To: design office
Subject: mini waterproof digital servo for inspection crawlers

A purchasing group of water utilities is tendering for the servos that steer its culvert crawlers and tilt their cameras. The present ones flood or strip. We will bid with a mini waterproof digital servo of the radio-control type, at 1,500 a year. Works cost should stay near 95 euros, with tooling written off in the first year.

**Performance at 8.4 V**
- 0.73 N m at stall, and 0.24 N m held continuously in 20 °C air.
- 750 degrees a second unloaded, over 180 degrees of travel.
- 48 N sideways on the output, 2 mm below its end, at full torque.
- No more than 16 W drawn. The supply ranges from 6.0 to 8.4 V.

**Surroundings**
- IP67, in muddy water. Working range -15 to +70 °C.
- 30 g without the lead, because the camera arm carries two.

**What it must fit**
- Two screw-on brackets, 30 mm apart, reach 12 mm down from their top faces. They take four M2.5 screws on 36 x 7 mm.
- The bay is 45 x 16 mm, 27 mm deep below the bracket tops, with 14 mm free above them.
- The output axis lies on the long centreline, 7 mm from the middle, towards the lead.
- Existing horns have a 25-tooth, 5.9 mm servo spline and an M3 screw.
- The receiver takes a three-way plug of 2.54 mm pitch. It sends pulses of 500 to 2,500 microseconds for the full travel.

The utilities repair their own crawlers, so the servo must open and reseal with hand tools.

We are a small precision machining shop. Our finest gear hob is module 0.3, and we do not grind tooth flanks.

The designer's answer:

**What the shaft has to deliver**

A speed of 750 degrees a second is 125 rpm. The torque of 0.73 N m has to come from a motor that fits a bay 16 mm wide. A coreless motor 12 mm across and 13 long, wound for 8.4 V, gives 5.4 mN m at 1.9 A. That is 8.4 x 1.9 = 16 W, the whole power allowance.

The train must therefore multiply torque by more than 135 after losses. I take 64% efficiency over four meshes, so the ratio has to be about 213. The motor then turns at 125 x 213.4 = 26,700 rpm, against 27,700 free.

**Folding 213 : 1 into 30 mm**

Three stages would be cheaper. In a room 12.1 mm wide, module 0.3 allows a wheel of at most 39 teeth. Against 8-tooth pinions, with the same last stage, three stages reach 4.9 x 4.9 x 3.2 = 77. The motor would then need 13 mN m.

Four stages in a row do not fit either. The centres alone take 7.6 + 3 x 6.3 = 26.5 mm, and the end gears bring that to 34 mm.

So the train folds back on itself. The tooth counts are 8:34, 9:33, 8:34 and 9:29. The first three meshes each add up to 42 teeth at module 0.3, so they share a centre distance of 6.3 mm. The first and third gears turn on one axis, and the second gear stands directly above the motor. The last mesh carries most and gets module 0.4, with a 3.7 mm face.

The second wheel is shaped like a hat. It covers a small tower on the deck, which roofs the motor pinion and holds the second gear's lower bush.

**Teeth as they leave the hob**

Pinions this small would be undercut, so they are shifted outward by 0.6 module and their wheels inward by as much. A hob cannot run out against a neighbouring wheel. Each wheel except the output's is therefore a separate piece, broached to fit the turned-down teeth of its pinion and pressed on.

The load sets the materials:
- Motor pinion and first wheel: brass. The first wheel carries 20 N mm / 5.1 mm = 4 N.
- First pinion and second wheel: 42CrMo4, bought tempered.
- Second pinion, third wheel and third pinion: case-hardened 16MnCr5.
- Output gear: hardened 420 stainless, since its spline stands in the water.

Grinding the flanks after hardening would allow closer meshes, but we do not do it and the price would not carry it. I thin the teeth instead. The third mesh has 0.14 x 0.3 = 0.042 mm of backlash, so its centres can close by about 0.06 mm before it binds. I estimate that quench growth, cold and seat scatter take about 0.04. The cost is lost motion at the output.

**Carrying the shafts**

The side force acts 5.15 mm above the middle of the upper output bearing, and the bearings are 12.25 mm apart. The upper one sees 48 x 17.4 / 12.25 = 68 N from the horn and 93 N from the gear mesh, 161 N in all. A plain bush there would lose 161 N x 0.17 x 3 mm = 82 N mm, a ninth of the torque. So the output runs in two ball bearings, 6 x 10 x 2.5 above and 4 x 7 x 2 below.

The second and third gears turn slower than the motor and run in flanged bronze bushes. The first gear turns on the third gear's long lower journal, 1.485 mm across. At stall that journal bends under about 60 N at 3.25 mm, which gives 600 MPa. It is the hardest-worked shaft section in the train and one reason for hardened steel.

**A shell that is also the heat sink**

Holding 0.24 N m takes 0.66 A. Heat raises the winding's 4.3 ohm to about 5.5, and 0.66² x 5.5 ohm = 2.4 W of heat. The outside is about 3,350 mm². At 10 W/m²K in still air it would run 72 K warm, which is 92 °C in a 20 °C room. The controller stops the motor at 85 °C, and bare aluminium burns a hand well below that. So the brackets must be metal and lead about 1.2 W into the crawler, which leaves 1.2 W for the air and brings the case down to some 55 °C. Whether the crawler can take that heat has to be worked out with the buyer. In warmer air the case can still reach 85 °C, so a hot-surface sign is engraved in the top cover. It is 8.3 mm wide and 0.2 mm deep, and lies above the brackets.

A plastic case would add about 16 K across a 1 mm wall round the motor and lead hardly any heat to the brackets. A steel case would weigh 2.9 times the aluminium's 14 g, more than the whole allowance. The shell is 6061-T6 in three pieces, with the motor in a close 12.05 mm pocket. Five shallow grooves cross each end; they add under 2% of surface, so I do not count on them.

Die casting would need three dies. At perhaps 10,000 euros each, that is 20 euros a servo in the first year, and every seat would still need machining. Milling from bar needs no dies. It asks for round-ended rooms and for gear seats that can be reached from one side. The bush and bearing seats in the deck are cut in one set-up, and so are those in the top cover, because that holds the gear centres.

**Keeping the culvert out**

Each case joint has a 0.6 mm O-ring in a space 0.45 mm high, squeezed by a quarter. A spigot centres the joint. The four long M1.6 screws pass outside the rings and need no seals. The price is a lip only 0.3 mm thick along the broad sides.

A 0.8 mm O-ring seals the shaft above its bearing with 19% squeeze. The lead passes a moulded NBR grommet in a closed port, and flexible sealant fills the valleys between its cores.

**Reading the angle and feeding the motor**

A potentiometer's wiper would wear under constant small corrections. Instead, a magnet on the shaft's lower end faces an angle chip across 0.85 mm of air. The chip reads the output itself, so gear play lies inside the control loop.

The main board lies in the bottom cover, on an insulating film. It carries the controller, an H-bridge and a current shunt, caps the motor at 1.88 A, and cuts back to 0.66 A after a second of stall. Two motor wires, three sensor wires and the three-core lead are soldered to it, with enough slack for the board to lie beside the open case.

**Closing it, and opening it again**

1. Bushes and lower bearing go into the deck. The motor enters from below and is screwed from above.
2. The first, second, third and output gears drop in, in that order. A tube through the empty bay backs the lower bearing.
3. The top cover lowers over the journals.
4. From below come the sensor board, grommet, lead and sealant, then the bottom cover with the main board, and the four screws.

Those four screws open both ends. Refitting an output gear properly needs the backing tube, so the sensor board and the sealed grommet must come out first. That is a bench job.

**Verdict against the brief**

- Stall torque: 5.4 x 213 x 0.64 = 0.74 N m, and 0.73 at the capped current below, with no slack. To be tested; rougher meshes would miss it, and a hot winding does: 8.4 V / 5.5 ohm = 1.53 A gives 0.59 N m. That calls for a motor with less resistance.
- Continuous torque: missed, as the shell alone would reach 92 °C by estimate and the motor stops at 85 °C. The heat path through the brackets has to be worked out before a test. In 70 °C air only about half can be held.
- Speed: 750 degrees a second by estimate, no slack. To be tested.
- Travel and pulses: set in the controller. To be tested.
- Side force: 161 N on the upper bearing, to be checked against the chosen make's static rating and tested.
- Power: the motor alone takes 8.4 x 1.9 = 16 W at stall, which leaves nothing for the electronics. The controller therefore caps the motor at 1.88 A, or 15.8 W, which leaves them 0.2 W. To be tested.
- Supply from 6.0 V: to be tested.
- Mass: missed, about 33 g without the lead. The buyer must say whether the camera arm can carry 6 g more for its two.
- IP67 and -15 to +70 °C: to be tested. The N35 sensor magnet is usually limited to 80 °C, below the 85 °C cut-off, and needs a higher-temperature grade.
- Brackets and bay: met without the horn. The case is 29.5 x 14 mm for 30 x 16, the ears span 40.2 of 45, depth is 24.5 of 27 and height above the brackets 12.5 of 14. Whether horn and screw head fit the last 1.5 mm has to be measured. The screw pattern and axis position are as given.
- Horn and plug: met, with 25 teeth on 5.9 mm, M3, and three ways at 2.54 mm. The spline stands 4 mm clear.
- Hand tools: met for opening and closing, with four screws. The seal after reclosing is to be tested, and output-gear work needs the bench.
- Cost: not costed; to be priced against the 95 euros, tooling included. Milled cases, unground flanks and bought motor and bearings serve it.

Three weak spots remain. Lost motion is about 1 degree by estimate, which the buyer has yet to judge. The tempered second mesh sees 680 MPa on its flanks at the continuous load, not yet shown to last, and 1,180 at stall; repeated stalls will wear it. It must be hardened or its life worked out. Resistance to stripping isn't shown either: that takes the root stresses at stall and under shocks.

Release waits for these, which the model that follows does not yet settle:
- Heat path through the brackets.
- The buyer's answer on the extra 3 g and the lost motion.
- Motor resistance, magnet grade, tooth strength, horn height and price.

design.py (build123d, millimetres) builds the pieces and their assembly, and ends with product, the parts list, where each made piece names the folder of its shop programs. Its other words: bodies: what moves as one, the first standing still; joins: how the copies of a body hold; joints: a tree, each at 0 in the pose drawn; flexible: thin and springy; couples: gears, screws, belts and cables; cables: drawn only; order: each copy with the way it comes from, and how far; show: about six seconds of the product at work; in_place: wound, tied or threaded where it sits; yearly: how many are made in a year; spec: the ratings, loads, sizes and flows of such a product; drives: what moves each axis. Part 1 of 2:

FILE: design.py
"""Mini waterproof digital servo: milled aluminium case, coreless motor, four spur stages, magnetic angle sensor."""
import math
from collections import namedtuple

from build123d import *


# Case outline and its levels above the floor
LENGTH, WIDTH, CORNER = 29.5, 14, 1
Z_RELIEF, Z_BASE, Z_DECK, Z_EAR, Z_TOP = 1.7, 2.5, 20, 24.5, 29
X_OUT = -7  # output axis
TOP_CHAMFER, STEP_CHAMFER, PAD_CHAMFER, EAR_CHAMFER, FOOT_CHAMFER = 0.5, 0.4, 0.3, 0.15, 0.5

# Ears: mini-servo mount, four M2.5 screws on 36 x 7
EAR_SPAN, EAR_THICK = 40.2, 2
EAR_HOLE, EAR_SINK, EAR_PITCH_X, EAR_PITCH_Y = 2.6, 0.1, 36, 7
NOTCH_WIDTH, NOTCH_X = 2.2, 17

# Pad and stepped boss
PAD_WIDTH, PAD_END, PAD_CORNER, PAD_BLEND, Z_PAD = 9.4, 13.4, 4.2, 1, 30
RING_D, BOSS_D, Z_BOSS, STEP_D, Z_STEP, SHAFT_HOLE = 12.6, 11.4, 32, 9.4, 33, 6.3
MARK_X, MARK_LINE, MARK_DEPTH = 7, 0.3, 0.2  # hot-surface sign, engraved in the pad beside the thin wall over the large bush

# Cooling grooves, five at each end
GROOVES, GROOVE_Z, GROOVE_PITCH = 5, 6.1, 2.85
GROOVE_FLOOR, GROOVE_DEPTH, GROOVE_X = 0.5, 0.35, 13
GROOVE_WIDTH = GROOVE_FLOOR + 2 * GROOVE_DEPTH
GROOVE_RUNOUT = 3  # the ends run out on the cutter's radius

# Corner reliefs and case screws, which pass outside the seals
RELIEF_X, RELIEF_Y, RELIEF_CORNER, FOOT_CORNER = 10.3, 3, 1.7, 0.8
SCREW_X, SCREW_Y, HEAD_D, HEAD_H = 12.9, 5.25, 2.8, 0.8
SCREW_D, SCREW_PITCH, SCREW_CLEAR, SCREW_CORE = 1.6, 0.35, 1.7, 1.25  # M1.6
CASE_SCREW_LENGTH, CASE_TAP_DEPTH, CASE_DRILL_DEPTH = 22, 4.4, 5.2
SMALL_SCREW_LENGTH = 4  # motor and sensor screws

# Room inside and the two sealed joints: each ring sits in a groove at the foot of its spigot, and the screws squeeze it by a quarter
ROOM_R, ROOM_X = 6.05, 7  # round-ended
SPIGOT_R, RIM_R, SPIGOT_H, LEAD_IN = 6.03, 5.4, 1.1, 0.2
JOINT_CORD, RING_SEAT_R, REBATE_R, REBATE_H = 0.6, 5.9, 6.7, 0.45
Z_FLOOR, Z_CEILING = 18.6, 28.2  # gear room
Z_MOUTH, BAY_X, BAY_CORNER, WINDOW_WIDTH = 4.2, 0.4, 2.5, 6.4  # electronics bay
Z_LEDGE, Z_WELL, WELL_D = 13.9, 16.1, 9.4  # seat of the sensor board
TRAY_LENGTH, TRAY_WIDTH, TRAY_CORNER, Z_TRAY = 19, 10.4, 3.4, 0.8  # seat of the main board

# Gear train, 213 : 1; module, teeth, profile shift; addendum and backlash in modules
# The flanks stay as hobbed: the backlash takes up the scatter of the seats, runout and the quench
Gear = namedtuple("Gear", "module teeth shift addendum thinning")
MOTOR_PINION, FIRST_WHEEL = Gear(0.3, 8, 0.6, 0.83, 0.06), Gear(0.3, 34, -0.6, 1, 0.06)  # module 0.3 is the finest hob
FIRST_PINION, SECOND_WHEEL = Gear(0.3, 9, 0.6, 0.85, 0.04), Gear(0.3, 33, -0.6, 1, 0.08)
SECOND_PINION, THIRD_WHEEL = Gear(0.3, 8, 0.6, 0.83, 0.04), Gear(0.3, 34, -0.6, 1, 0.1)
THIRD_PINION, OUTPUT_WHEEL = Gear(0.4, 9, 0.6, 0.85, 0.05), Gear(0.4, 29, -0.6, 0.9, 0.06)
PRESSURE_ANGLE = math.radians(20)


def centres(pinion, wheel):
    return pinion.module * (pinion.teeth + wheel.teeth) / 2


def tip_d(gear):
    return gear.module * (gear.teeth + 2 * gear.shift + 2 * gear.addendum)


def base_d(gear):
    return gear.module * gear.teeth * math.cos(PRESSURE_ANGLE)


def root_d(gear):
    return gear.module * (gear.teeth + 2 * gear.shift - 2.5)


X_MIDDLE = X_OUT + centres(THIRD_PINION, OUTPUT_WHEEL)
X_END = X_MIDDLE + centres(SECOND_PINION, THIRD_WHEEL)
X_MOTOR = X_MIDDLE + centres(MOTOR_PINION, FIRST_WHEEL)

# Flanged bronze bushes, pressed into deck and cover; bore, seat, length in the seat, flange
Bush = namedtuple("Bush", "bore seat length flange")
LARGE_BUSH, SMALL_BUSH = Bush(1.5, 2.5, 1.3, 3.2), Bush(1, 2, 0.9, 2.6)  # for the third and the second gear
BUSH_FLANGE_H, SEAT_LEAD_IN, SEAT_SPARE = 0.2, 0.1, 0.05
BUSH_PRESS, JOURNAL_PLAY, GEAR_END_PLAY = 0.02, 0.015, 0.05  # a sizing mandrel keeps the bore while a bush is pressed in
GEAR_CHAMFER, JOURNAL_FILLET, ARBOR_FILLET = 0.15, 0.1, 0.2
TOWER_D, Z_TOWER, TOWER_GAP = 4.7, 20.8, 0.15  # carries a bush over the motor pinion
PINION_POCKET_D, Z_PINION_POCKET = 3.5, Z_TOWER - SMALL_BUSH.length

# The gears, each above the one before. A pinion begins with a stub of turned-down teeth that keys its wheel.
# The second and the third are solid with their journals; the first runs on the long lower journal of the third, the arbor.
Z_MOTOR_PINION, MOTOR_PINION_H, MOTOR_PINION_BORE = 17.75, 2, 1.19
FIRST_H, FIRST_STUB_H, FIRST_STUB_D, FIRST_FACE, FIRST_BORE = 2.45, 0.85, 3.1, 0.8, 1.52
SECOND_H, SECOND_STUB_H, SECOND_STUB_D, SECOND_SHANK_D = 3.1, 1.05, 2.8, 1.9
THIRD_STUB_H, THIRD_STUB_D, THIRD_FACE, THIRD_SHANK_D, THIRD_SHANK_H = 1.85, 4.1, 1.8, 2.8, 0.9
HAT_H, HAT_FACE, HAT_D, HAT_BORE, HAT_ROOF = 2.15, 1.2, 6.5, 5.1, 1  # second wheel
STUB_PRESS, FLANK_PLAY = 0.01, 0.01  # a socket grips its stub on the ground lands only
Z_FIRST = Z_FLOOR + BUSH_FLANGE_H + GEAR_END_PLAY
Z_SECOND = Z_TOWER + BUSH_FLANGE_H + GEAR_END_PLAY
Z_THIRD = Z_FIRST + FIRST_H + GEAR_END_PLAY + THIRD_SHANK_H
Z_GEAR_TOP = Z_CEILING - BUSH_FLANGE_H - GEAR_END_PLAY
SECOND_TOP, THIRD_H = Z_GEAR_TOP - Z_SECOND, Z_GEAR_TOP - Z_THIRD
SMALL_JOURNAL, LARGE_JOURNAL = SMALL_BUSH.length + BUSH_FLANGE_H, LARGE_BUSH.length + BUSH_FLANGE_H
ARBOR = LARGE_JOURNAL + FIRST_H

# Output gear and what sits on it; bearings: bore, outside, width, inner ring's rim, outer ring's bore
Bearing = namedtuple("Bearing", "bore outside width inner outer")
LOWER_BEARING, UPPER_BEARING = Bearing(4, 7, 2, 4.8, 6.2), Bearing(6, 10, 2.5, 7, 8.9)  # MR74 and MR106, open
LOWER_SEAT_D, LOWER_JOURNAL_D = 6.99, 4  # N7 and h5: this bearing stays in the deck, and the shaft draws out
UPPER_SEAT_D, UPPER_JOURNAL_D = 10.01, 6.004  # H7 and k5: this one stays on the shaft, and the cover lifts off
Z_LOWER_BEARING, Z_UPPER_BEARING, END_PLAY = Z_FLOOR - LOWER_BEARING.width, 28.6, 0.1
Z_SHAFT, SHAFT_D, SHAFT_FILLET, WHEEL_FACE, COLLAR_D = 16.5, 4.4, 0.3, 3.7, 6.8
SPLINE_TEETH, SPLINE_D, SPLINE_ROOT_D = 25, 5.9, 5.26  # standard 25T servo spline, 90 degree vees
Z_SPLINE, Z_VEE, Z_TIP, TIP_D, TIP_TAPER = 32.5, 32.9, 37, 5, 0.7
HORN_THREAD, HORN_PITCH, HORN_CORE, HORN_SINK = 3, 0.5, 2.5, 3.4  # M3 horn screw
HORN_TAP_DEPTH, HORN_DRILL_DEPTH = 6, 6.9
MAGNET_D, MAGNET_H, MAGNET_SEAT_D, MAGNET_SEAT_H = 3, 1.5, 3.1, 0.5  # it stands out of the steel, which would short its field
SPACER_BORE, SPACER_D, SPACER_H = 6.1, 7.1, 0.3
SHAFT_CORD, GLAND_D, Z_GLAND, BORE_LEAD_IN = 0.8, 7.3, 32.5, 0.25  # shaft O-ring
Z_WHEEL, Z_SPACER = Z_GEAR_TOP - WHEEL_FACE, Z_UPPER_BEARING + UPPER_BEARING.width

# Coreless motor
MOTOR_D, MOTOR_LENGTH, MOTOR_SHAFT, Z_MOTOR, MOTOR_SEAT_D = 12, 13, 1.2, 16.9, 12.05
NOSE_D, NOSE_H, NOSE_SEAT_D, NOSE_SEAT_H = 4, 0.5, 4.2, 0.7
MOTOR_SCREW_Y, MOTOR_TAP_DEPTH, TAG_X, TAG_Y, TAG_H = 3.9, 2.8, -4.2, 2.7, 0.7

# Boards
BOARD_THICK, BOARD_GAP, INSULATOR_THICK = 0.8, 0.2, 0.1
BOARD_LENGTH, BOARD_WIDTH, BOARD_CORNER = TRAY_LENGTH - 2 * BOARD_GAP, TRAY_WIDTH - 2 * BOARD_GAP, TRAY_CORNER - BOARD_GAP
Z_BOARD = Z_TRAY + INSULATOR_THICK
SENSOR_R, SENSOR_X, SENSOR_CORNER = 5.8, 7.1, 2.2  # round the output axis
SENSOR_SCREW_X, SENSOR_SCREW_Y = 4.9, 3.6
LEAD_PAD_X, MOTOR_PAD_X = -0.2, -7.6  # solder pads
LINK_PAD_X, LINK_PAD_Y, LINK_PITCH, SENSOR_PAD_X = -4.1, -3.6, 1.5, -3.9  # sensor wires

# Slack in the bay: all wires reach the main board while it lies outside the case
LEAD_BEND, LEAD_RISE = 4.2, 55  # radius of the lead's arch and its steepest slope on the grommet's side
MOTOR_WIRE_D, MOTOR_ARCH, Z_MOTOR_ARCH = 0.7, 6, 8.6  # span and height of their arches
SENSOR_WIRE_D, LOOP_Y, Z_LOOP, LOOP_STEP = 0.6, 5.1, 10.6, 0.7  # their loops lie one above the other

# Grommet, lead, tie and plug
WIRE_D, LEAD_WEB, LEAD_GRIP, Z_LEAD = 1.4, 0.5, 0.05, 4.4
FLANGE_W, FLANGE_H, FLANGE_T = 6.5, 3.8, 1.2
BOOT_W, BOOT_H, BOOT_TIP_W, BOOT_TIP_H, BOOT_LENGTH = 6.1, 3.4, 5, 2.3, 1.6
PORT_W, PORT_H, PORT_CORNER, GROMMET_SQUEEZE = 5.4, 2.2, 0.8, 0.12  # a closed port above the joint's ring; the squeeze is a side
LIP_T, LIP_OVER, LIP_GAP = 1.2, 1.2, 0.2  # the grommet's inner lip laps the port above and at both sides
SEALANT_H = 1.1  # collar round the cores
LIP_W = PORT_W + 2 * LIP_OVER
PLUG_LENGTH, PLUG_WIDTH, PLUG_THICK, PLUG_PITCH = 14, 7.9, 2.7, 2.54  # JR servo plug for 0.64 square pins
BUNDLE_AT, BUNDLE_TURN, PLUG_AT = (-25.6, -27.3), 131, (15.3, -0.7)  # the folded lead lies along its own x, from the tie
TIE_WIDTH, TIE_THICK, TIE_TURNS, TIE_D = 1.7, 0.6, 2.1, 6.9
Z_TIE = (TIE_D + TIE_THICK) / 2
LEAD_FOLDS = [  # along and across the bundle; the flat lead stands on its edge
    (19.4, -18), (19.8, -13.4), (19.4, -9.2), (18, -6.3), (15.5, -4.4), (12, -3.2), (7, -2.4), (0, -2.1), (-7, -2.1), (-13.5, -2.1), (-17.8, -1.3), (-19.4, 0.8),
    (-17.8, 3), (-14, 3.7), (-10, 3.4), (-5, 2.5), (0, 2.1), (6, 2.1), (12, 2.6), (17.5, 3.5), (23, 5.2), (27, 6.9), (29.8, 7.2), (31, 5.9),
    (29.7, 4.5), (26, 3.3), (21, 2.1), (15, 1.2), (7, 0.7), (0, 0.7), (-5.5, 1), (-10, 1.8), (-13.5, 2.1), (-16, 1.7), (-17, 0.5), (-15.6, -0.5),
    (-12, -0.7), (-6, -0.7), (0, -0.7), (5, -0.8)]

CORNER_SCREWS = [(sx * SCREW_X, sy * SCREW_Y) for sx in (-1, 1) for sy in (-1, 1)]
MOTOR_SCREWS = [(X_MOTOR, side * MOTOR_SCREW_Y) for side in (-1, 1)]
SENSOR_SCREWS = [(X_OUT + SENSOR_SCREW_X, side * SENSOR_SCREW_Y) for side in (-1, 1)]
BUSH_SEATS = [(LARGE_BUSH, X_MIDDLE, Z_FLOOR), (SMALL_BUSH, X_END, Z_TOWER)]  # in the deck; their mates face them from the ceiling
GROOVE_LEVELS = [GROOVE_Z + k * GROOVE_PITCH for k in range(GROOVES)]
UP, OVER = (Align.CENTER, Align.CENTER, Align.MIN), (180, 0, 0)


def level(z):
    return Plane.XY.offset(z)


def polar(radius, angle):
    return radius * math.cos(angle), radius * math.sin(angle)


def rim_at(part, z):
    """The outer edges of the flat faces at height z."""
    return [edge for face in part.faces().filter_by(Plane.XY).filter_by_position(Axis.Z, z - 0.01, z + 0.01) for edge in face.outer_wire().edges()]


def half_tooth(gear, radius):
    """Half the angle that an involute tooth spans at this radius."""
    roll = math.acos(min(base_d(gear) / 2 / radius, 1))
    thickness = math.pi / 2 + 2 * gear.shift * math.tan(PRESSURE_ANGLE) - gear.thinning
    return thickness / gear.teeth + math.tan(PRESSURE_ANGLE) - PRESSURE_ANGLE - math.tan(roll) + roll


def teeth_sketch(gear, root, tip, z=0, play=0):
    """Involute teeth between two radii at height z, the first on +x; play moves each flank outward."""
    pitch, start, wider = 2 * math.pi / gear.teeth, max(root, base_d(gear) / 2), 2 * play / base_d(gear)
    radii = [start + (tip - start) * share for share in (0, 0.12, 0.35, 0.65, 1)]
    with BuildSketch(level(z)) as sketch:
        with BuildLine():
            for k in range(gear.teeth):
                middle, foot = k * pitch, half_tooth(gear, root) + wider
                flanks = [[polar(r, middle + side * (half_tooth(gear, r) + wider)) for r in radii] for side in (-1, 1)]
                for side, flank in zip((-1, 1), flanks):
                    Spline(*flank)
                    if start > root:
                        Line(polar(root, middle + side * foot), flank[0])
                ThreePointArc(flanks[0][-1], polar(tip, middle), flanks[1][-1])
                ThreePointArc(polar(root, middle + foot), polar(root, middle + pitch / 2), polar(root, middle + pitch - foot))
        make_face()
    return sketch.sketch


def gear_sketch(gear, z=0):
    return teeth_sketch(gear, root_d(gear) / 2, tip_d(gear) / 2, z)


def socket_bore(pinion):
    """A socket's keys end above the root fillets of its stub."""
    return round(base_d(pinion) + 0.05, 1)


def socket_sketch(pinion, stub_d):
    """The broached hole that keys a wheel: the stub's own involutes, clear on the flanks and tight across the round lands."""
    return teeth_sketch(pinion, socket_bore(pinion) / 2, (stub_d - STUB_PRESS) / 2, play=FLANK_PLAY)


def room_sketch(radius, z=0):
    """The round-ended outline that room, spigots and rebates share."""
    with BuildSketch(level(z)) as sketch:
        SlotCenterToCenter(2 * ROOM_X, 2 * radius)
    return sketch.sketch


def port_sketch(x, more=0):
    """The lead's port through the end wall, grown all round."""
    with BuildSketch(Plane.YZ.offset(x)) as sketch:
        with Locations((0, Z_LEAD)):
            RectangleRounded(PORT_W + 2 * more, PORT_H + 2 * more, PORT_CORNER + more)
    return sketch.sketch


def pad_sketch():
    with BuildSketch(level(Z_TOP)) as sketch:
        with Locations((X_OUT, 0)):
            Circle(RING_D / 2)
            Rectangle(PAD_END - X_OUT, PAD_WIDTH, align=(Align.MIN, Align.CENTER))
        fillet(sketch.vertices().group_by(Axis.X)[-1], PAD_CORNER)
        fillet(sketch.vertices().filter_by_position(Axis.X, X_OUT + 1, X_OUT + RING_D / 2 - 1), PAD_BLEND)
    return sketch.sketch


def mark_sketch():
    """Hot-surface sign, in strokes of a round cutter: a triangle, and in it three waves over a bar."""
    lines = [[(-4, -3.2), (4, -3.2), (0, 3.7), (-4, -3.2)], [(-1.6, -2.1), (1.6, -2.1)]]
    lines += [[(x - 0.15, -1.3), (x + 0.15, -0.8), (x - 0.15, -0.3), (x + 0.15, 0.2)] for x in (-1.1, 0, 1.1)]
    with BuildSketch(level(Z_PAD - MARK_DEPTH)) as sketch:
        for line in lines:
            for (x0, y0), (x1, y1) in zip(line, line[1:]):
                with Locations((MARK_X + (x0 + x1) / 2, (y0 + y1) / 2)):
                    SlotCenterToCenter(math.hypot(x1 - x0, y1 - y0), MARK_LINE, rotation=math.degrees(math.atan2(y1 - y0, x1 - x0)))
    return sketch.sketch


def ear_sketch():
    with BuildSketch(level(Z_EAR)) as sketch:
        RectangleRounded(EAR_SPAN, WIDTH, CORNER)
        with GridLocations(2 * NOTCH_X + EAR_SPAN, 0, 2, 1):
            SlotCenterToCenter(EAR_SPAN, NOTCH_WIDTH, mode=Mode.SUBTRACT)
    return sketch.sketch


def bay_sketch():
    """Electronics bay under the output, with its window into the motor's pocket."""
    with BuildSketch(level(Z_BASE)) as sketch:
        with Locations((X_OUT, 0)):
            Rectangle(BAY_X - X_OUT, 2 * ROOM_R, align=(Align.MIN, Align.CENTER))
            fillet(sketch.vertices().group_by(Axis.X)[-1], BAY_CORNER)
            Circle(ROOM_R)
            Rectangle(X_MOTOR - X_OUT, WINDOW_WIDTH, align=(Align.MIN, Align.CENTER))
    return sketch.sketch


def foot_sketch():
    with BuildSketch() as sketch:
        Rectangle(LENGTH, 2 * RELIEF_Y)
        Rectangle(2 * RELIEF_X, WIDTH)
        inner = [v for v in sketch.vertices() if abs(v.X) < LENGTH / 2 - 1 and abs(v.Y) < WIDTH / 2 - 1]
        outer = [v for v in sketch.vertices() if v not in inner]
        fillet(inner, RELIEF_CORNER)
        fillet(outer, FOOT_CORNER)
    return sketch.sketch


def groove_cutter():
    """What one groove takes from the +x end: across the end, round both corners and out on the cutter's radius."""
    flank, floor_y = GROOVE_DEPTH + 0.1, WIDTH / 2 - GROOVE_DEPTH
    with BuildPart() as cutter:
        with BuildSketch():
            with Locations((GROOVE_X + GROOVE_RUNOUT, 0)):
                RectangleRounded(4 * GROOVE_RUNOUT, 2 * floor_y + 6 * GROOVE_RUNOUT, GROOVE_RUNOUT)
            with Locations((GROOVE_X, 0)):
                Rectangle(4 * GROOVE_RUNOUT, 2 * (floor_y + GROOVE_RUNOUT), align=(Align.MAX, Align.CENTER), mode=Mode.SUBTRACT)
            with Locations((GROOVE_X, floor_y + GROOVE_RUNOUT), (GROOVE_X, -floor_y - GROOVE_RUNOUT)):
                Circle(GROOVE_RUNOUT)
            RectangleRounded(LENGTH - 2 * GROOVE_DEPTH, 2 * floor_y, CORNER - GROOVE_DEPTH, mode=Mode.SUBTRACT)
        extrude(amount=GROOVE_FLOOR / 2 + flank, both=True)
        chamfer(cutter.edges().group_by(Axis.Z)[0] + cutter.edges().group_by(Axis.Z)[-1], flank)
        with Locations((GROOVE_X, floor_y + GROOVE_RUNOUT), (GROOVE_X, -floor_y - GROOVE_RUNOUT)):  # both ends are square
            Cylinder(GROOVE_RUNOUT, GROOVE_WIDTH)
    return cutter.part


def bush_seat(bush):
    """Its mouth lies at z = 0, and it points up."""
    with BuildPart() as seat:
        Cylinder(bush.seat / 2, bush.length + SEAT_SPARE, align=UP)
        Cone(bush.seat / 2 + SEAT_LEAD_IN, bush.seat / 2, SEAT_LEAD_IN, align=UP)
    return seat.part


def make_top_cover():
    with BuildPart() as ears:
        extrude(ear_sketch(), EAR_THICK)
        chamfer(rim_at(ears, Z_EAR + EAR_THICK), EAR_CHAMFER)
        with Locations(level(Z_EAR + EAR_THICK)), GridLocations(EAR_PITCH_X, EAR_PITCH_Y, 2, 2):
            CounterSinkHole(EAR_HOLE / 2, EAR_HOLE / 2 + EAR_SINK, EAR_THICK, 90)
    with BuildPart() as cover:
        with BuildSketch(level(Z_DECK)):
            RectangleRounded(LENGTH, WIDTH, CORNER)
        extrude(amount=Z_TOP - Z_DECK)
        chamfer(rim_at(cover, Z_TOP), TOP_CHAMFER)
        add(ears.part)
        # Pad and stepped boss
        extrude(pad_sketch(), Z_PAD - Z_TOP)
        chamfer(rim_at(cover, Z_PAD), PAD_CHAMFER)
        for d, low, high, edge in ((BOSS_D, Z_PAD, Z_BOSS, PAD_CHAMFER), (STEP_D, Z_BOSS, Z_STEP, STEP_CHAMFER)):
            with Locations((X_OUT, 0, low)):
                Cylinder(d / 2, high - low, align=UP)
            chamfer(rim_at(cover, high), edge)
        extrude(mark_sketch(), MARK_DEPTH, mode=Mode.SUBTRACT)
        # Gear room, O-ring rebate and the seats of the upper bushes
        extrude(room_sketch(ROOM_R, Z_DECK), Z_CEILING - Z_DECK, mode=Mode.SUBTRACT)
        extrude(room_sketch(REBATE_R, Z_DECK), REBATE_H, mode=Mode.SUBTRACT)
        for bush, x, _ in BUSH_SEATS:
            with Locations((x, 0, Z_CEILING)):
                add(bush_seat(bush), mode=Mode.SUBTRACT)
        # Bearing seat, seal gland and shaft hole
        with Locations((X_OUT, 0, Z_CEILING)):
            for d, top in ((UPPER_SEAT_D, Z_SPACER + END_PLAY), (GLAND_D, Z_GLAND), (SHAFT_HOLE, Z_STEP)):
                Cylinder(d / 2, top - Z_CEILING, align=UP, mode=Mode.SUBTRACT)
        for d, mouth in ((UPPER_SEAT_D, Z_CEILING), (GLAND_D, Z_SPACER + END_PLAY)):
            with Locations((X_OUT, 0, mouth)):
                Cone(d / 2 + BORE_LEAD_IN, d / 2, BORE_LEAD_IN, align=UP, mode=Mode.SUBTRACT)
        # Tapped holes for the case screws
        with Locations(level(Z_DECK)), Locations(*CORNER_SCREWS):
            Cylinder(SCREW_D / 2, CASE_TAP_DEPTH, align=UP, mode=Mode.SUBTRACT)
            Cylinder(SCREW_CORE / 2, CASE_DRILL_DEPTH, align=UP, mode=Mode.SUBTRACT)
    return cover.part


def spigot(z):
    """The rim that centres the next case piece before that touches the O-ring in its groove."""
    with BuildPart() as rim:
        extrude(room_sketch(SPIGOT_R, z + JOINT_CORD), SPIGOT_H - JOINT_CORD)
        chamfer(rim_at(rim, z + SPIGOT_H), LEAD_IN)
        extrude(room_sketch(RING_SEAT_R, z), JOINT_CORD)
        extrude(room_sketch(RIM_R, z), SPIGOT_H, mode=Mode.SUBTRACT)
    return rim.part


def make_middle_case():
    cutter = groove_cutter()
    with BuildPart() as case:
        with BuildSketch(level(Z_BASE)):
            RectangleRounded(LENGTH, WIDTH, CORNER)
        extrude(amount=Z_DECK - Z_BASE)
        with Locations(*[(0, 0, z) for z in GROOVE_LEVELS]), PolarLocations(0, 2):
            add(cutter, mode=Mode.SUBTRACT)
        # Deck: spigot, sunk floor, and the tower with a slot for the first wheel
        add(spigot(Z_DECK))
        extrude(room_sketch(RIM_R, Z_FLOOR), Z_DECK - Z_FLOOR, mode=Mode.SUBTRACT)
        with Locations((X_END, 0, Z_FLOOR)):
            Cylinder(TOWER_D / 2, Z_TOWER - Z_FLOOR, align=UP)
        with Locations((X_MIDDLE, 0, Z_FLOOR)):
            Cylinder(tip_d(FIRST_WHEEL) / 2 + TOWER_GAP, Z_PINION_POCKET - Z_FLOOR, align=UP, mode=Mode.SUBTRACT)
        # Seats of the lower bushes and the lower bearing
        for bush, x, z in BUSH_SEATS:
            with Locations(Location((x, 0, z), OVER)):
                add(bush_seat(bush), mode=Mode.SUBTRACT)
        with Locations((X_OUT, 0, Z_FLOOR)):
            CounterBoreHole(LOWER_BEARING.outer / 2, LOWER_SEAT_D / 2, LOWER_BEARING.width, Z_FLOOR - Z_WELL)
            CounterSinkHole(LOWER_SEAT_D / 2, LOWER_SEAT_D / 2 + LEAD_IN, LEAD_IN, 90)
        # From below: rebate, mouth, electronics bay, sensor well and the motor's pocket
        extrude(room_sketch(REBATE_R, Z_BASE), REBATE_H, mode=Mode.SUBTRACT)
        extrude(room_sketch(ROOM_R, Z_BASE), Z_MOUTH - Z_BASE, mode=Mode.SUBTRACT)
        extrude(bay_sketch(), Z_LEDGE - Z_BASE, mode=Mode.SUBTRACT)
        with Locations((X_OUT, 0, Z_LEDGE)):
            Cylinder(WELL_D / 2, Z_WELL - Z_LEDGE, align=UP, mode=Mode.SUBTRACT)
        with Locations((X_MOTOR, 0, Z_BASE)):
            for d, top in ((MOTOR_SEAT_D, Z_MOTOR), (NOSE_SEAT_D, Z_MOTOR + NOSE_SEAT_H), (PINION_POCKET_D, Z_PINION_POCKET)):
                Cylinder(d / 2, top - Z_BASE, align=UP, mode=Mode.SUBTRACT)
        # Port for the grommet
        extrude(port_sketch(-LENGTH / 2), X_OUT + LENGTH / 2, mode=Mode.SUBTRACT)
        # Screw holes
        with Locations(level(Z_DECK)), Locations(*CORNER_SCREWS):
            Hole(SCREW_CLEAR / 2, Z_DECK - Z_BASE)
        with Locations(level(Z_MOTOR)), Locations(*MOTOR_SCREWS):
            Cylinder(SCREW_CLEAR / 2, Z_FLOOR - Z_MOTOR, align=UP, mode=Mode.SUBTRACT)
        with Locations(level(Z_LEDGE)), Locations(*SENSOR_SCREWS):
            Cylinder(SCREW_D / 2, Z_FLOOR - Z_LEDGE, align=UP, mode=Mode.SUBTRACT)
    return case.part


def make_bottom_cover():
    with BuildPart() as cover:
        extrude(foot_sketch(), Z_RELIEF)
        chamfer(rim_at(cover, 0), FOOT_CHAMFER)
        with BuildSketch(level(Z_RELIEF)):
            RectangleRounded(LENGTH, WIDTH, CORNER)
        extrude(amount=Z_BASE - Z_RELIEF)
        add(spigot(Z_BASE))
        with Locations((-LENGTH / 2, 0, Z_BASE + JOINT_CORD)):  # room for the grommet's lip
            Box(LENGTH / 2, LIP_W + 2 * LIP_GAP, SPIGOT_H, align=UP, mode=Mode.SUBTRACT)
        with BuildSketch(level(Z_TRAY)):
            RectangleRounded(TRAY_LENGTH, TRAY_WIDTH, TRAY_CORNER)
        extrude(amount=Z_BASE - Z_TRAY, mode=Mode.SUBTRACT)
        with Locations(level(Z_RELIEF)), Locations(*CORNER_SCREWS):
            Cylinder(SCREW_CLEAR / 2, Z_BASE - Z_RELIEF, align=UP, mode=Mode.SUBTRACT)
    return cover.part


def spline_vee():
    """One groove of the spline, on +x; it runs out in a cone."""
    root, deep = SPLINE_ROOT_D / 2, (SPLINE_D - SPLINE_ROOT_D) / 2 + 0.02
    with BuildPart() as vee:
        with BuildSketch(level(Z_VEE)):
            Polygon((root, 0), (root + deep, -deep), (root + deep, deep), align=None)
        extrude(amount=Z_TIP - Z_VEE)
        with BuildSketch(level(Z_VEE)):
            Polygon((root, 0), (root + deep, 0), (root + deep, deep), align=None)
        revolve(axis=Axis((0, 0, Z_VEE), (-1, 0, 0)), revolution_arc=180)
    return vee.part


def make_output_gear():
    """Wheel, journals and spline in one piece; its heights are those of the case."""
    low, high, vee = LOWER_JOURNAL_D / 2, UPPER_JOURNAL_D / 2, spline_vee()
    with BuildPart() as gear:
        with BuildSketch(Plane.XZ) as outline:
            Polygon(
                (0, Z_SHAFT), (low - GEAR_CHAMFER, Z_SHAFT), (low, Z_SHAFT + GEAR_CHAMFER), (low, Z_FLOOR), (SHAFT_D / 2, Z_FLOOR),
                (SHAFT_D / 2, Z_WHEEL), (COLLAR_D / 2, Z_WHEEL), (COLLAR_D / 2, Z_UPPER_BEARING),
                (high, Z_UPPER_BEARING), (high, Z_SPLINE - 0.1), (SPLINE_D / 2, Z_SPLINE),
                (SPLINE_D / 2, Z_TIP - TIP_TAPER), (TIP_D / 2, Z_TIP), (0, Z_TIP), align=None)
            fillet(outline.vertices().sort_by_distance((SHAFT_D / 2, Z_WHEEL))[0], SHAFT_FILLET)
        revolve(axis=Axis.Z)
        with PolarLocations(0, SPLINE_TEETH):
            add(vee, mode=Mode.SUBTRACT)
        extrude(gear_sketch(OUTPUT_WHEEL, Z_WHEEL), WHEEL_FACE)
        with Locations((0, 0, Z_TIP)):
            CounterSinkHole(HORN_THREAD / 2, HORN_SINK / 2, HORN_TAP_DEPTH, 90)
            Hole(HORN_CORE / 2, HORN_DRILL_DEPTH)
        with Locations((0, 0, Z_SHAFT)):
            Cylinder(MAGNET_SEAT_D / 2, MAGNET_SEAT_H, align=UP, mode=Mode.SUBTRACT)
    return gear.part


def pinion(gear, height, stub_d, stub_h):
    """Teeth that stand on z = 0; their lower end is turned down to a stub with a lead-in."""
    land, outside = stub_d / 2, tip_d(gear)
    with BuildPart() as part:
        extrude(gear_sketch(gear), height)
        with BuildSketch(Plane.XZ):
            Polygon((land - GEAR_CHAMFER, 0), (outside, 0), (outside, stub_h), (land, stub_h), (land, GEAR_CHAMFER), align=None)
        revolve(axis=Axis.Z, mode=Mode.SUBTRACT)
    return part.part


def journal_d(bush):
    return bush.bore - JOURNAL_PLAY


def journal(bush, length, root=JOURNAL_FILLET):
    """It stands on z = 0, with a round root and a chamfered end."""
    r = journal_d(bush) / 2
    with BuildPart() as part:
        with BuildSketch(Plane.XZ):
            Polygon((0, 0), (r + root, 0), (r + root, root), (r, root), (r, length - GEAR_CHAMFER), (r - GEAR_CHAMFER, length), (0, length), align=None)
            with Locations((r + root, root)):
                Circle(root, mode=Mode.SUBTRACT)
        revolve(axis=Axis.Z)
    return part.part


def make_motor_pinion():
    with BuildPart() as part:
        extrude(gear_sketch(MOTOR_PINION), MOTOR_PINION_H)
        Hole(MOTOR_PINION_BORE / 2, MOTOR_PINION_H)
    return part.part


def make_first_pinion():
    with BuildPart() as part:
        add(pinion(FIRST_PINION, FIRST_H, FIRST_STUB_D, FIRST_STUB_H))
        with Locations((0, 0, FIRST_H)):
            CounterSinkHole(FIRST_BORE / 2, FIRST_BORE / 2 + ARBOR_FILLET, FIRST_H, 90)
    return part.part


def make_second_pinion():
    with BuildPart() as part:
        add(pinion(SECOND_PINION, SECOND_H, SECOND_STUB_D, SECOND_STUB_H))
        Cylinder(SECOND_SHANK_D / 2, SECOND_TOP, align=UP)
        with Locations((0, 0, SECOND_TOP), Location((0, 0, 0), OVER)):
            add(journal(SMALL_BUSH, SMALL_JOURNAL))
    return part.part


def make_third_pinion():
    with BuildPart() as part:
        add(pinion(THIRD_PINION, THIRD_H, THIRD_STUB_D, THIRD_STUB_H))
        with Locations((0, 0, THIRD_H)):
            add(journal(LARGE_BUSH, LARGE_JOURNAL))
        with Locations((0, 0, -THIRD_SHANK_H)):
            Cylinder(THIRD_SHANK_D / 2, THIRD_SHANK_H, align=UP)
            add(journal(LARGE_BUSH, ARBOR, ARBOR_FILLET), rotation=OVER)
    return part.part


def socket(keyed_to, stub_d, top):
    """What a wheel gives up for its pinion, which enters by a countersink at the top."""
    sink = (stub_d - socket_bore(keyed_to)) / 2 + GEAR_CHAMFER
    with BuildPart() as hole:
        extrude(socket_sketch(keyed_to, stub_d), top)
        with Locations((0, 0, top - sink)):
            Cone(socket_bore(keyed_to) / 2 - GEAR_CHAMFER / 2, (stub_d + GEAR_CHAMFER) / 2, sink, align=UP)
    return hole.part


def flat_wheel(gear, face, keyed_to, stub_d):
    with BuildPart() as wheel:
        extrude(gear_sketch(gear), face)
        add(socket(keyed_to, stub_d, face), mode=Mode.SUBTRACT)
    return wheel.part


def make_first_wheel():
    return flat_wheel(FIRST_WHEEL, FIRST_FACE, FIRST_PINION, FIRST_STUB_D)


def make_third_wheel():
    return flat_wheel(THIRD_WHEEL, THIRD_FACE, THIRD_PINION, THIRD_STUB_D)


def make_second_wheel():
    """Hat-shaped: its crown covers the tower of the deck."""
    with BuildPart() as wheel:
        Cylinder(HAT_D / 2, HAT_H, align=UP)
        extrude(gear_sketch(SECOND_WHEEL), HAT_FACE)
        Cylinder(HAT_BORE / 2, HAT_H - HAT_ROOF, align=UP, mode=Mode.SUBTRACT)
        add(socket(SECOND_PINION, SECOND_STUB_D, HAT_H), mode=Mode.SUBTRACT)
    return wheel.part


def flanged_bush(bush):
    """The flange stands on z = 0, and the shank points down."""
    with BuildPart() as part:
        Cylinder(bush.flange / 2, BUSH_FLANGE_H, align=UP)
        with Locations((0, 0, -bush.length)):
            Cylinder((bush.seat + BUSH_PRESS) / 2, bush.length, align=UP)
        with Locations((0, 0, BUSH_FLANGE_H)):
            CounterSinkHole(bush.bore / 2, bush.bore / 2 + GEAR_CHAMFER, BUSH_FLANGE_H + bush.length, 90)
    return part.part


def make_large_bush():
    return flanged_bush(LARGE_BUSH)


def make_small_bush():
    return flanged_bush(SMALL_BUSH)


def ring(bore, outside, height):
    with BuildPart() as part:
        Cylinder(outside / 2, height, align=UP)
        Hole(bore / 2, height)
    return part.part


def make_spacer():
    return ring(SPACER_BORE, SPACER_D, SPACER_H)


def tray_sheet(thickness):
    with BuildPart() as sheet:
        with BuildSketch():
            RectangleRounded(BOARD_LENGTH, BOARD_WIDTH, BOARD_CORNER)
        extrude(amount=thickness)
    return sheet.part


def make_insulator():
    return tray_sheet(INSULATOR_THICK)


def make_main_board():
    return tray_sheet(BOARD_THICK)


def make_sensor_board():
    with BuildPart() as board:
        with BuildSketch() as outline:
            Rectangle(SENSOR_X, 2 * SENSOR_R, align=(Align.MIN, Align.CENTER))
            fillet(outline.vertices().group_by(Axis.X)[-1], SENSOR_CORNER)
            Circle(SENSOR_R)
            with Locations((SENSOR_SCREW_X, SENSOR_SCREW_Y), (SENSOR_SCREW_X, -SENSOR_SCREW_Y)):
                Circle(SCREW_CLEAR / 2, mode=Mode.SUBTRACT)
        extrude(amount=BOARD_THICK)
    return board.part


def lead_sketch(grip=0):
    """The three cores and the webs between them; grip comes off each core's radius."""
    with BuildSketch(Plane.YZ.offset(-LENGTH / 2)) as sketch:
        with Locations((0, Z_LEAD)):
            Rectangle(2 * WIRE_D, LEAD_WEB)
            with GridLocations(WIRE_D, 0, 3, 1):
                Circle(WIRE_D / 2 - grip)
    return sketch.sketch


def make_grommet():
    """Boot and flange outside, a neck that fills the port, a lip inside; its places are those of the case."""
    wall = Plane.YZ.offset(-LENGTH / 2)
    with BuildPart() as grommet:
        extrude(port_sketch(-LENGTH / 2, GROMMET_SQUEEZE), X_OUT + LENGTH / 2)
        extrude(room_sketch(ROOM_R), Z_LEDGE, mode=Mode.SUBTRACT)
        with BuildSketch(level(Z_LEAD - PORT_H / 2 - GROMMET_SQUEEZE)):
            with Locations((X_OUT, 0)):
                Circle(ROOM_R)
                Circle(ROOM_R - LIP_T, mode=Mode.SUBTRACT)
                Rectangle(LENGTH / 2, LIP_W, align=(Align.MAX, Align.CENTER), mode=Mode.INTERSECT)
        extrude(amount=GROMMET_SQUEEZE + PORT_H + LIP_OVER)
        with BuildSketch(wall):
            with Locations((0, Z_LEAD)):
                RectangleRounded(FLANGE_W, FLANGE_H, 0.4)
        extrude(amount=-FLANGE_T)
        for x, width, height in ((FLANGE_T, BOOT_W, BOOT_H), (FLANGE_T + BOOT_LENGTH, BOOT_TIP_W, BOOT_TIP_H)):
            with BuildSketch(wall.offset(-x)):
                with Locations((0, Z_LEAD)):
                    RectangleRounded(width, height, 0.4)
        loft()
        extrude(lead_sketch(LEAD_GRIP), LENGTH / 4, both=True, mode=Mode.SUBTRACT)
    return grommet.part


def make_sealant():
    """A collar on the grommet's lip: it shuts the valleys between the cores, and a pull on the lead seats it."""
    with BuildPart() as collar:
        extrude(port_sketch(X_OUT - ROOM_R + LIP_T), SEALANT_H)
        with Locations((X_OUT, 0, 0)):
            Cylinder(ROOM_R - LIP_T, Z_LEDGE, align=UP, mode=Mode.INTERSECT)
        extrude(lead_sketch(), LENGTH / 2, mode=Mode.SUBTRACT)
    return collar.part


def make_motor_can():
    with BuildPart() as can:
        with Locations((0, 0, -MOTOR_LENGTH)):
            Cylinder(MOTOR_D / 2, MOTOR_LENGTH, align=UP)
        fillet(can.edges().filter_by(GeomType.CIRCLE), 0.3)
        Cylinder(NOSE_D / 2, NOSE_H, align=UP)
        with Locations((TAG_X, TAG_Y, -MOTOR_LENGTH - TAG_H), (TAG_X, -TAG_Y, -MOTOR_LENGTH - TAG_H)):
            Box(0.3, 1, TAG_H, align=UP)  # solder tags
        Hole(MOTOR_SHAFT / 2 + 0.03, MOTOR_LENGTH - 1)
        with GridLocations(0, 2 * MOTOR_SCREW_Y, 1, 2):
            Hole(SCREW_D / 2, MOTOR_TAP_DEPTH)
    return can.part


def make_motor_shaft():
    with BuildPart() as shaft:
        with Locations((0, 0, 1.1 - MOTOR_LENGTH)):
            Cylinder(MOTOR_SHAFT / 2, MOTOR_LENGTH - 1.1 + Z_MOTOR_PINION + MOTOR_PINION_H - Z_MOTOR, align=UP)
        chamfer(shaft.edges().group_by(Axis.Z)[-1], 0.1)
    return shaft.part


def make_inner_ring(bearing):
    return ring(bearing.bore, bearing.inner, bearing.width)


def make_outer_ring(bearing):
    with BuildPart() as outer:
        add(ring(bearing.outer, bearing.outside, bearing.width))
        chamfer(outer.edges().filter_by(GeomType.CIRCLE).group_by(SortBy.RADIUS)[-1], 0.1)
        with Locations((0, 0, 0.15)):
            add(ring(bearing.inner + 0.1, bearing.outer, bearing.width - 0.3))
    return outer.part


def make_magnet():
    with BuildPart() as magnet:
        Cylinder(MAGNET_D / 2, MAGNET_H, align=UP)
        chamfer(magnet.edges().filter_by(GeomType.CIRCLE), 0.1)
    return magnet.part


def make_o_ring(bore, cord):
    with BuildPart() as o_ring:
        Torus((bore + cord) / 2, cord / 2)
    return o_ring.part


def make_joint_ring():
    """An O-ring, stretched into a spigot's groove."""
    path = room_sketch(RING_SEAT_R + JOINT_CORD / 2).wire()
    with BuildPart() as o_ring:
        with BuildSketch(Plane(path @ 0, z_dir=path % 0)):
            Circle(JOINT_CORD / 2)
        sweep(path=path)
    return o_ring.part


def pan_screw(length):
    """M1.6 with a cross recess; the head stands on z = 0."""
    with BuildPart() as screw:
        Cylinder(HEAD_D / 2, HEAD_H, align=UP)
        fillet(screw.edges().group_by(Axis.Z)[-1], 0.45 * HEAD_H)
        with Locations((0, 0, -length)):
            Cylinder(SCREW_D / 2, length, align=UP)
        chamfer(screw.edges().group_by(Axis.Z)[0], 0.2)
        with BuildSketch(level(HEAD_H)):
            Rectangle(1.6, 0.4)
            Rectangle(0.4, 1.6)
        extrude(amount=-0.6 * HEAD_H, mode=Mode.SUBTRACT)
    return screw.part


def make_case_screw():
    return pan_screw(CASE_SCREW_LENGTH)


def make_small_screw():
    return pan_screw(SMALL_SCREW_LENGTH)


def make_plug_housing():
    """On its edge; the wires enter at x = 0, the pins at the far end."""
    ways = [(0, PLUG_WIDTH / 2 + k * PLUG_PITCH) for k in (-1, 0, 1)]
    with BuildPart() as plug:
        with BuildSketch(Plane.YZ):
            Rectangle(PLUG_THICK, PLUG_WIDTH, align=(Align.CENTER, Align.MIN))
        extrude(amount=PLUG_LENGTH)
        with BuildSketch(Plane.YZ.offset(4.5)):  # keying bevels
            for z, way in ((0, 1), (PLUG_WIDTH, -1)):
                Polygon((PLUG_THICK / 2, z), (PLUG_THICK / 2 - 0.5, z), (PLUG_THICK / 2, z + way * 0.5), align=None)
        extrude(amount=PLUG_LENGTH, dir=(1, 0, 0), mode=Mode.SUBTRACT)
        with Locations((3.5, -PLUG_THICK / 2, 0)):  # relief over the latches
            Box(4, 0.5, PLUG_WIDTH, align=(Align.MIN, Align.CENTER, Align.MIN), mode=Mode.SUBTRACT)
        with BuildSketch(Plane.YZ):
            with Locations(*ways):
                Rectangle(1.7, 1.8)
        extrude(amount=PLUG_LENGTH - 0.8, mode=Mode.SUBTRACT)
        with BuildSketch(Plane.YZ):
            with Locations(*ways):
                Rectangle(1, 1)
        extrude(amount=PLUG_LENGTH, mode=Mode.SUBTRACT)
        with Locations(*[(7.5, -PLUG_THICK / 2, z) for _, z in ways]):  # latch windows
            Box(2, 1.2, 1.6, mode=Mode.SUBTRACT)
    return plug.part


def make_plug_contact():
    with BuildPart() as contact:
        with BuildSketch(Plane.YZ.offset(2)):
            Rectangle(1.7, 1.8)
            Rectangle(1.4, 1.5, mode=Mode.SUBTRACT)
        extrude(amount=PLUG_LENGTH - 2.8)
    return contact.part


def make_twist_tie():
    """A flat band, wound round the folded lead, which runs along x."""
    pitch = TIE_WIDTH + 0.1
    with BuildPart() as tie:
        with BuildLine() as path:
            Helix(pitch, TIE_TURNS * pitch, TIE_D / 2, center=(-TIE_TURNS * pitch / 2, 0, Z_TIE), direction=(1, 0, 0))
        with BuildSketch(Plane(path.line @ 0, x_dir=(1, 0, 0), z_dir=(0, (path.line % 0).Y, (path.line % 0).Z))):
            RectangleRounded(TIE_WIDTH, TIE_THICK, 0.25)
        sweep(path=path.line, is_frenet=True)
    return tie.part


def mesh_turn(gear, turn, mate, toward=0):
    """The turn at which mate meshes with gear, which stands at turn; toward is the way from gear to mate."""
    return (toward + 180 + (180 - (turn - toward) * gear.teeth) / mate.teeth) % (360 / mate.teeth)


THIRD_TURN = mesh_turn(OUTPUT_WHEEL, 0, THIRD_PINION)
SECOND_TURN = mesh_turn(THIRD_WHEEL, THIRD_TURN, SECOND_PINION)
FIRST_TURN = mesh_turn(SECOND_WHEEL, SECOND_TURN, FIRST_PINION, 180)
MOTOR_TURN = mesh_turn(FIRST_WHEEL, FIRST_TURN, MOTOR_PINION)
BUNDLE = Location((*BUNDLE_AT, 0), BUNDLE_TURN)
Z_SENSOR_BOARD, Z_PADS = Z_LEDGE - BOARD_THICK, Z_BOARD + BOARD_THICK


def wire(d, finish, points, first=None, last=None):
    """A cable through points of the case; at each it heads from the one before to the one after."""
    points = [Vector(p) for p in points]
    ways = [((b - a).normalized() + (c - b).normalized()).normalized() for a, b, c in zip(points, points[1:], points[2:])]
    ways = [Vector(first or points[1] - points[0]).normalized(), *ways, Vector(last or points[-1] - points[-2]).normalized()]
    return {"d": d, "finish": finish, "through": [["case", list(p), list(way)] for p, way in zip(points, ways)]}


def bends(x, y, z, heading, *arcs):
    """Places and headings along arcs (radius, degrees to the left) in an upright plane along x."""
    stops = [((x, y, z), heading)]
    for radius, turn in arcs:
        dx, dz = polar(2 * radius * math.sin(math.radians(abs(turn)) / 2), math.radians(heading + turn / 2))
        x, z, heading = x + dx, z + dz, heading + turn
        stops.append(((x, y, z), heading))
    return [["case", list(at), [math.cos(math.radians(way)), 0, math.sin(math.radians(way))]] for at, way in stops]


def lead_core(k, finish):
    """Core k (1 signal, 0 plus, -1 ground): up from its pad, over an arch, through the grommet, a quarter twist, the folds, and into its contact."""
    in_bundle = lambda x, y, z: (BUNDLE * Location((x, y, z))).position
    folds = [in_bundle(x, y, k * WIRE_D + max(Z_TIE - abs(x) / 10, 1.55 * WIRE_D)) for x, y in LEAD_FOLDS]
    plug = [in_bundle(PLUG_AT[0] + x, PLUG_AT[1], PLUG_WIDTH / 2 + k * PLUG_PITCH) for x in (-1, 3)]
    y, boot = k * WIRE_D, -LENGTH / 2 - FLANGE_T - BOOT_LENGTH
    spring = Z_LEAD + LEAD_BEND * (1 - 2 * math.cos(math.radians(LEAD_RISE)))
    arch = bends(LEAD_PAD_X, y, spring, 90, (LEAD_BEND, 45), (LEAD_BEND, 45), (LEAD_BEND, LEAD_RISE), (LEAD_BEND, -LEAD_RISE))
    core = wire(WIRE_D, finish, [(boot + 1, y, Z_LEAD), (boot, y, Z_LEAD), (-21.3, 0.3 + k, 3.2 + k), *folds, *plug])
    return {**core, "through": [["case", [LEAD_PAD_X, y, Z_PADS], [0, 0, 1]], *arch, *core["through"]]}


def laid(d, finish, *corners):
    """A wire round square corners, each bent to a radius of three diameters."""
    corners, radius = [Vector(corner) for corner in corners], 3 * d
    ways = [(b - a).normalized() for a, b in zip(corners, corners[1:])]
    stops = [(corners[0], ways[0])]
    for corner, before, after in zip(corners[1:], ways, ways[1:]):
        if (corner - stops[-1][0]).length > radius + 0.01:
            stops.append((corner - before * radius, before))
        stops.append((corner + after * radius, after))
    return {"d": d, "finish": finish, "through": [["case", list(at), list(way)] for at, way in (*stops, (corners[-1], ways[-1]))]}


def motor_wire(side, finish):
    """From its tag through the window, and over an arch beside the lead's."""
    y, low, rise = side * TAG_Y, Z_MOTOR - MOTOR_LENGTH - 0.45, MOTOR_PAD_X + MOTOR_ARCH
    return laid(MOTOR_WIRE_D, finish, (X_MOTOR + TAG_X, y, low), (rise, y, low), (rise, y, Z_MOTOR_ARCH), (MOTOR_PAD_X, y, Z_MOTOR_ARCH), (MOTOR_PAD_X, y, Z_PADS))


def sensor_wire(k, finish):
    """A loop round the bay, above the arches, and down beside them."""
    x0, y0, x1, z = X_OUT + SENSOR_PAD_X, -k * LINK_PITCH, LINK_PAD_X + k * LINK_PITCH, Z_LOOP - k * LOOP_STEP
    return laid(SENSOR_WIRE_D, finish, (x0, y0, Z_SENSOR_BOARD), (x0, y0, z), (x0, LOOP_Y, z), (x1, LOOP_Y, z), (x1, LINK_PAD_Y, z), (x1, LINK_PAD_Y, Z_PADS))

if __name__ == "__main__":
    case_screw, small_screw, joint_ring, contact = make_case_screw(), make_small_screw(), make_joint_ring(), make_plug_contact()
    large_bush, small_bush = make_large_bush(), make_small_bush()
    assembly = Compound(children=[
        Location() * make_middle_case(),  # Middle case-1
        Location() * make_top_cover(),  # Top cover-1
        Location() * make_bottom_cover(),  # Bottom cover-1
        Location((X_OUT, 0, 0)) * make_output_gear(),  # Output gear-1
        Location((X_MIDDLE, 0, Z_THIRD), THIRD_TURN) * make_third_pinion(),  # Third pinion-1
        Location((X_MIDDLE, 0, Z_THIRD + THIRD_STUB_H - THIRD_FACE), THIRD_TURN) * make_third_wheel(),  # Third wheel-1
        Location((X_END, 0, Z_SECOND), SECOND_TURN) * make_second_pinion(),  # Second pinion-1
        Location((X_END, 0, Z_SECOND + SECOND_STUB_H - HAT_H), SECOND_TURN) * make_second_wheel(),  # Second wheel-1
        Location((X_MIDDLE, 0, Z_FIRST), FIRST_TURN) * make_first_pinion(),  # First pinion-1
        Location((X_MIDDLE, 0, Z_FIRST + FIRST_STUB_H - FIRST_FACE), FIRST_TURN) * make_first_wheel(),  # First wheel-1
        Location((X_MOTOR, 0, Z_MOTOR_PINION), MOTOR_TURN) * make_motor_pinion(),  # Motor pinion-1
        Location((X_MIDDLE, 0, Z_FLOOR)) * large_bush,  # Large bush-1
        Location((X_MIDDLE, 0, Z_CEILING), OVER) * large_bush,  # Large bush-2
        Location((X_END, 0, Z_TOWER)) * small_bush,  # Small bush-1
        Location((X_END, 0, Z_CEILING), OVER) * small_bush,  # Small bush-2
        Location((X_MOTOR, 0, Z_MOTOR)) * make_motor_can(),  # Motor can-1
        Location((X_MOTOR, 0, Z_MOTOR)) * make_motor_shaft(),  # Motor shaft-1
        Location((X_OUT, 0, Z_LOWER_BEARING)) * make_inner_ring(LOWER_BEARING),  # Lower bearing inner ring-1
        Location((X_OUT, 0, Z_LOWER_BEARING)) * make_outer_ring(LOWER_BEARING),  # Lower bearing outer ring-1
        Location((X_OUT, 0, Z_UPPER_BEARING)) * make_inner_ring(UPPER_BEARING),  # Upper bearing inner ring-1
        Location((X_OUT, 0, Z_UPPER_BEARING)) * make_outer_ring(UPPER_BEARING),  # Upper bearing outer ring-1
        Location((X_OUT, 0, Z_SPACER)) * make_spacer(),  # Spacer-1
        Location((X_OUT, 0, Z_GLAND - SHAFT_CORD / 2)) * make_o_ring(UPPER_BEARING.bore, SHAFT_CORD),  # Shaft O-ring-1
        Location((X_OUT, 0, Z_SHAFT + MAGNET_SEAT_H - MAGNET_H)) * make_magnet(),  # Sensor magnet-1
        Location((X_OUT, 0, Z_SENSOR_BOARD)) * make_sensor_board(),  # Sensor board-1
        Location((0, 0, Z_BOARD)) * make_main_board(),  # Main board-1
        Location((0, 0, Z_TRAY)) * make_insulator(),  # Insulator-1
        Location() * make_grommet(),  # Grommet-1
        Location() * make_sealant(),  # Lead sealant-1
        *[Location((0, 0, z + REBATE_H / 2)) * joint_ring for z in (Z_DECK, Z_BASE)],  # Joint O-ring
        *[Location((x, y, Z_RELIEF), OVER) * case_screw for x, y in CORNER_SCREWS],  # Case screw
        *[Location((x, y, Z_FLOOR)) * small_screw for x, y in MOTOR_SCREWS],  # Short screw
        *[Location((x, y, Z_SENSOR_BOARD), OVER) * small_screw for x, y in SENSOR_SCREWS],  # Short screw
        BUNDLE * Location(PLUG_AT) * make_plug_housing(),  # Plug housing-1
        *[BUNDLE * Location((*PLUG_AT, PLUG_WIDTH / 2 + k * PLUG_PITCH)) * contact for k in (1, 0, -1)],  # Plug contact
        BUNDLE * make_twist_tie(),  # Twist tie-1
    ])


def made(folder, material, finish, **more):
    return {"folder": folder, "material": material, "finish": finish, **more}


def thread(male, d, pitch, at, low, high):
    return {"male": male, "d": d, "pitch": pitch, "from": [*at, low], "to": [*at, high]}


def bought_screw(length, grams):
    return {"bought": f"precision pan head screw M1.6 x {length}, head 2.8, cross recess PH0, JCIS 10-70, with locking patch", "material": "stainless steel 304", "finish": "steel",
            "grams": grams, "threads": [thread(True, SCREW_D, SCREW_PITCH, (0, 0), 0, -length)]}


def hinge(name, x, **more):
    return {"name": name, "type": "hinge", "on": "case", "moves": name, "at": [x, 0, Z_DECK], "axis": [0, 0, 1], **more}


def copies(name, *numbers):
    return [f"{name}-{n}" for n in numbers]


ALLOY, SILVER = "aluminium 6061-T6", "aluminium"
GEAR_STEEL, TOUGH_STEEL, OUTPUT_STEEL, BRONZE = "case-hardening steel 16MnCr5", "alloy steel 42CrMo4", "stainless steel 420", "phosphor bronze"
MOTOR = "coreless motor 12 x 13, shaft 1.2, 8.4 V, 4.3 ohm, 27700 rpm, stall 5.4 mN m at 1.9 A"
LOWER, UPPER = "ball bearing MR74 4 x 7 x 2", "ball bearing MR106 6 x 10 x 2.5"
PLUG = "servo plug JR for DC supply and signal, 3 ways, 2.54 pitch, 12 V 3 A"
ABOVE, BELOW = [0, 0, 1], [0, 0, -1]

product = {
    "name": "Mini waterproof digital servo",
    "yearly": 1500,
    "pieces": {
        "Middle case": made("middle_case", ALLOY, SILVER, threads=[thread(False, SCREW_D, SCREW_PITCH, at, Z_LEDGE, Z_FLOOR) for at in SENSOR_SCREWS]),
        "Top cover": made("top_cover", ALLOY, SILVER, threads=[thread(False, SCREW_D, SCREW_PITCH, at, Z_DECK, Z_DECK + CASE_TAP_DEPTH) for at in CORNER_SCREWS]),
        "Bottom cover": made("bottom_cover", ALLOY, SILVER),
        "Output gear": made("output_gear", OUTPUT_STEEL, "steel"),
        "Third pinion": made("third_pinion", GEAR_STEEL, "blackened steel"),
        "Third wheel": made("third_wheel", GEAR_STEEL, "blackened steel"),
        "Second pinion": made("second_pinion", GEAR_STEEL, "blackened steel"),
        "Second wheel": made("second_wheel", TOUGH_STEEL, "blackened steel"),
        "First pinion": made("first_pinion", TOUGH_STEEL, "blackened steel"),
        "First wheel": made("first_wheel", "brass C360", "brass"),
        "Motor pinion": made("motor_pinion", "brass C360", "brass"),
        "Large bush": made("large_bush", BRONZE, "bronze"),
        "Small bush": made("small_bush", BRONZE, "bronze"),
        "Spacer": made("spacer", "acetal (POM)", "white plastic"),
        "Grommet": made("grommet", "rubber NBR", "black rubber"),
        "Insulator": made("insulator", "PET", "clear"),
        "Main board": made("main_board", "FR4", "green"),
        "Sensor board": made("sensor_board", "FR4", "green"),
        "Motor can": {"bought": MOTOR, "material": "steel, nickel plated", "finish": "nickel", "grams": 6.4,
                      "threads": [thread(False, SCREW_D, SCREW_PITCH, (0, y), 0, -MOTOR_TAP_DEPTH) for _, y in MOTOR_SCREWS]},
        "Motor shaft": {"bought": MOTOR, "material": "stainless steel", "finish": "steel", "grams": 0.1},
        "Lower bearing inner ring": {"bought": LOWER, "material": "bearing steel", "finish": "steel", "grams": 0.07},
        "Lower bearing outer ring": {"bought": LOWER, "material": "bearing steel", "finish": "steel", "grams": 0.16},
        "Upper bearing inner ring": {"bought": UPPER, "material": "bearing steel", "finish": "steel", "grams": 0.17},
        "Upper bearing outer ring": {"bought": UPPER, "material": "bearing steel", "finish": "steel", "grams": 0.38},
        "Sensor magnet": {"bought": "disc magnet 3 x 1.5, N35, magnetised across", "material": "neodymium", "finish": "nickel", "grams": 0.08},
        "Shaft O-ring": {"bought": "O-ring 6 x 0.8, NBR", "material": "rubber NBR", "finish": "black rubber"},
        "Joint O-ring": {"bought": "O-ring 20 x 0.6, NBR", "material": "rubber NBR", "finish": "black rubber"},
        "Lead sealant": {"bought": "sealant, flexible polyurethane", "material": "rubber", "finish": "grey rubber", "grams": 0.02},
        "Case screw": bought_screw(CASE_SCREW_LENGTH, 0.3),
        "Short screw": bought_screw(SMALL_SCREW_LENGTH, 0.08),
        "Plug housing": {"bought": PLUG, "material": "PA6", "finish": "black plastic", "grams": 0.2},
        "Plug contact": {"bought": PLUG, "material": "brass C260", "finish": "gold", "grams": 0.07},
        "Twist tie": {"bought": "twist tie 45 long, wire in black PVC", "material": "PVC", "finish": "black plastic", "grams": 0.1, "flexible": True},
    },
    "bodies": {
        "case": ["Middle case-1"],
        "output": ["Output gear-1", "Sensor magnet-1", "Lower bearing inner ring-1", "Upper bearing inner ring-1", "Spacer-1"],
        "third gear": ["Third pinion-1", "Third wheel-1"],
        "second gear": ["Second pinion-1", "Second wheel-1"],
        "first gear": ["First pinion-1", "First wheel-1"],
        "rotor": ["Motor shaft-1", "Motor pinion-1"],
    },
    "joins": [
        ["Third wheel-1", "Third pinion-1", "press"], ["Second wheel-1", "Second pinion-1", "press"], ["First wheel-1", "First pinion-1", "press"],
        ["Motor pinion-1", "Motor shaft-1", "press"],  # pressed on wet with retaining compound
        *[[f"{bush}-{n}", seat, "press"] for bush in ("Large bush", "Small bush") for n, seat in ((1, "Middle case-1"), (2, "Top cover-1"))],
        ["Sensor magnet-1", "Output gear-1", "glue"], ["Lead sealant-1", "Grommet-1", "glue"],
        ["Upper bearing inner ring-1", "Output gear-1", "press"], ["Lower bearing outer ring-1", "Middle case-1", "press"],
        ["Lower bearing inner ring-1", "Output gear-1", "press"],  # h5 in the ring's bore, up to 0.008 tight; its own balls keep the ring from dropping
        ["Insulator-1", "Bottom cover-1", "glue"], ["Main board-1", "Insulator-1", "glue"],  # the film is self-adhesive on both faces and peels off
    ],
    "joints": [hinge("output", X_OUT, range=[-90, 90]), hinge("third gear", X_MIDDLE), hinge("second gear", X_END), hinge("first gear", X_MIDDLE), hinge("rotor", X_MOTOR)],
    "couples": [
        {"follows": "third gear", "drive": "output", "ratio": -OUTPUT_WHEEL.teeth / THIRD_PINION.teeth, "between": ["Third pinion-1", "Output gear-1"]},
        {"follows": "second gear", "drive": "third gear", "ratio": -THIRD_WHEEL.teeth / SECOND_PINION.teeth, "between": ["Second pinion-1", "Third wheel-1"]},
        {"follows": "first gear", "drive": "second gear", "ratio": -SECOND_WHEEL.teeth / FIRST_PINION.teeth, "between": ["First pinion-1", "Second wheel-1"]},
        {"follows": "rotor", "drive": "first gear", "ratio": -FIRST_WHEEL.teeth / MOTOR_PINION.teeth, "between": ["Motor pinion-1", "First wheel-1"]},
    ],
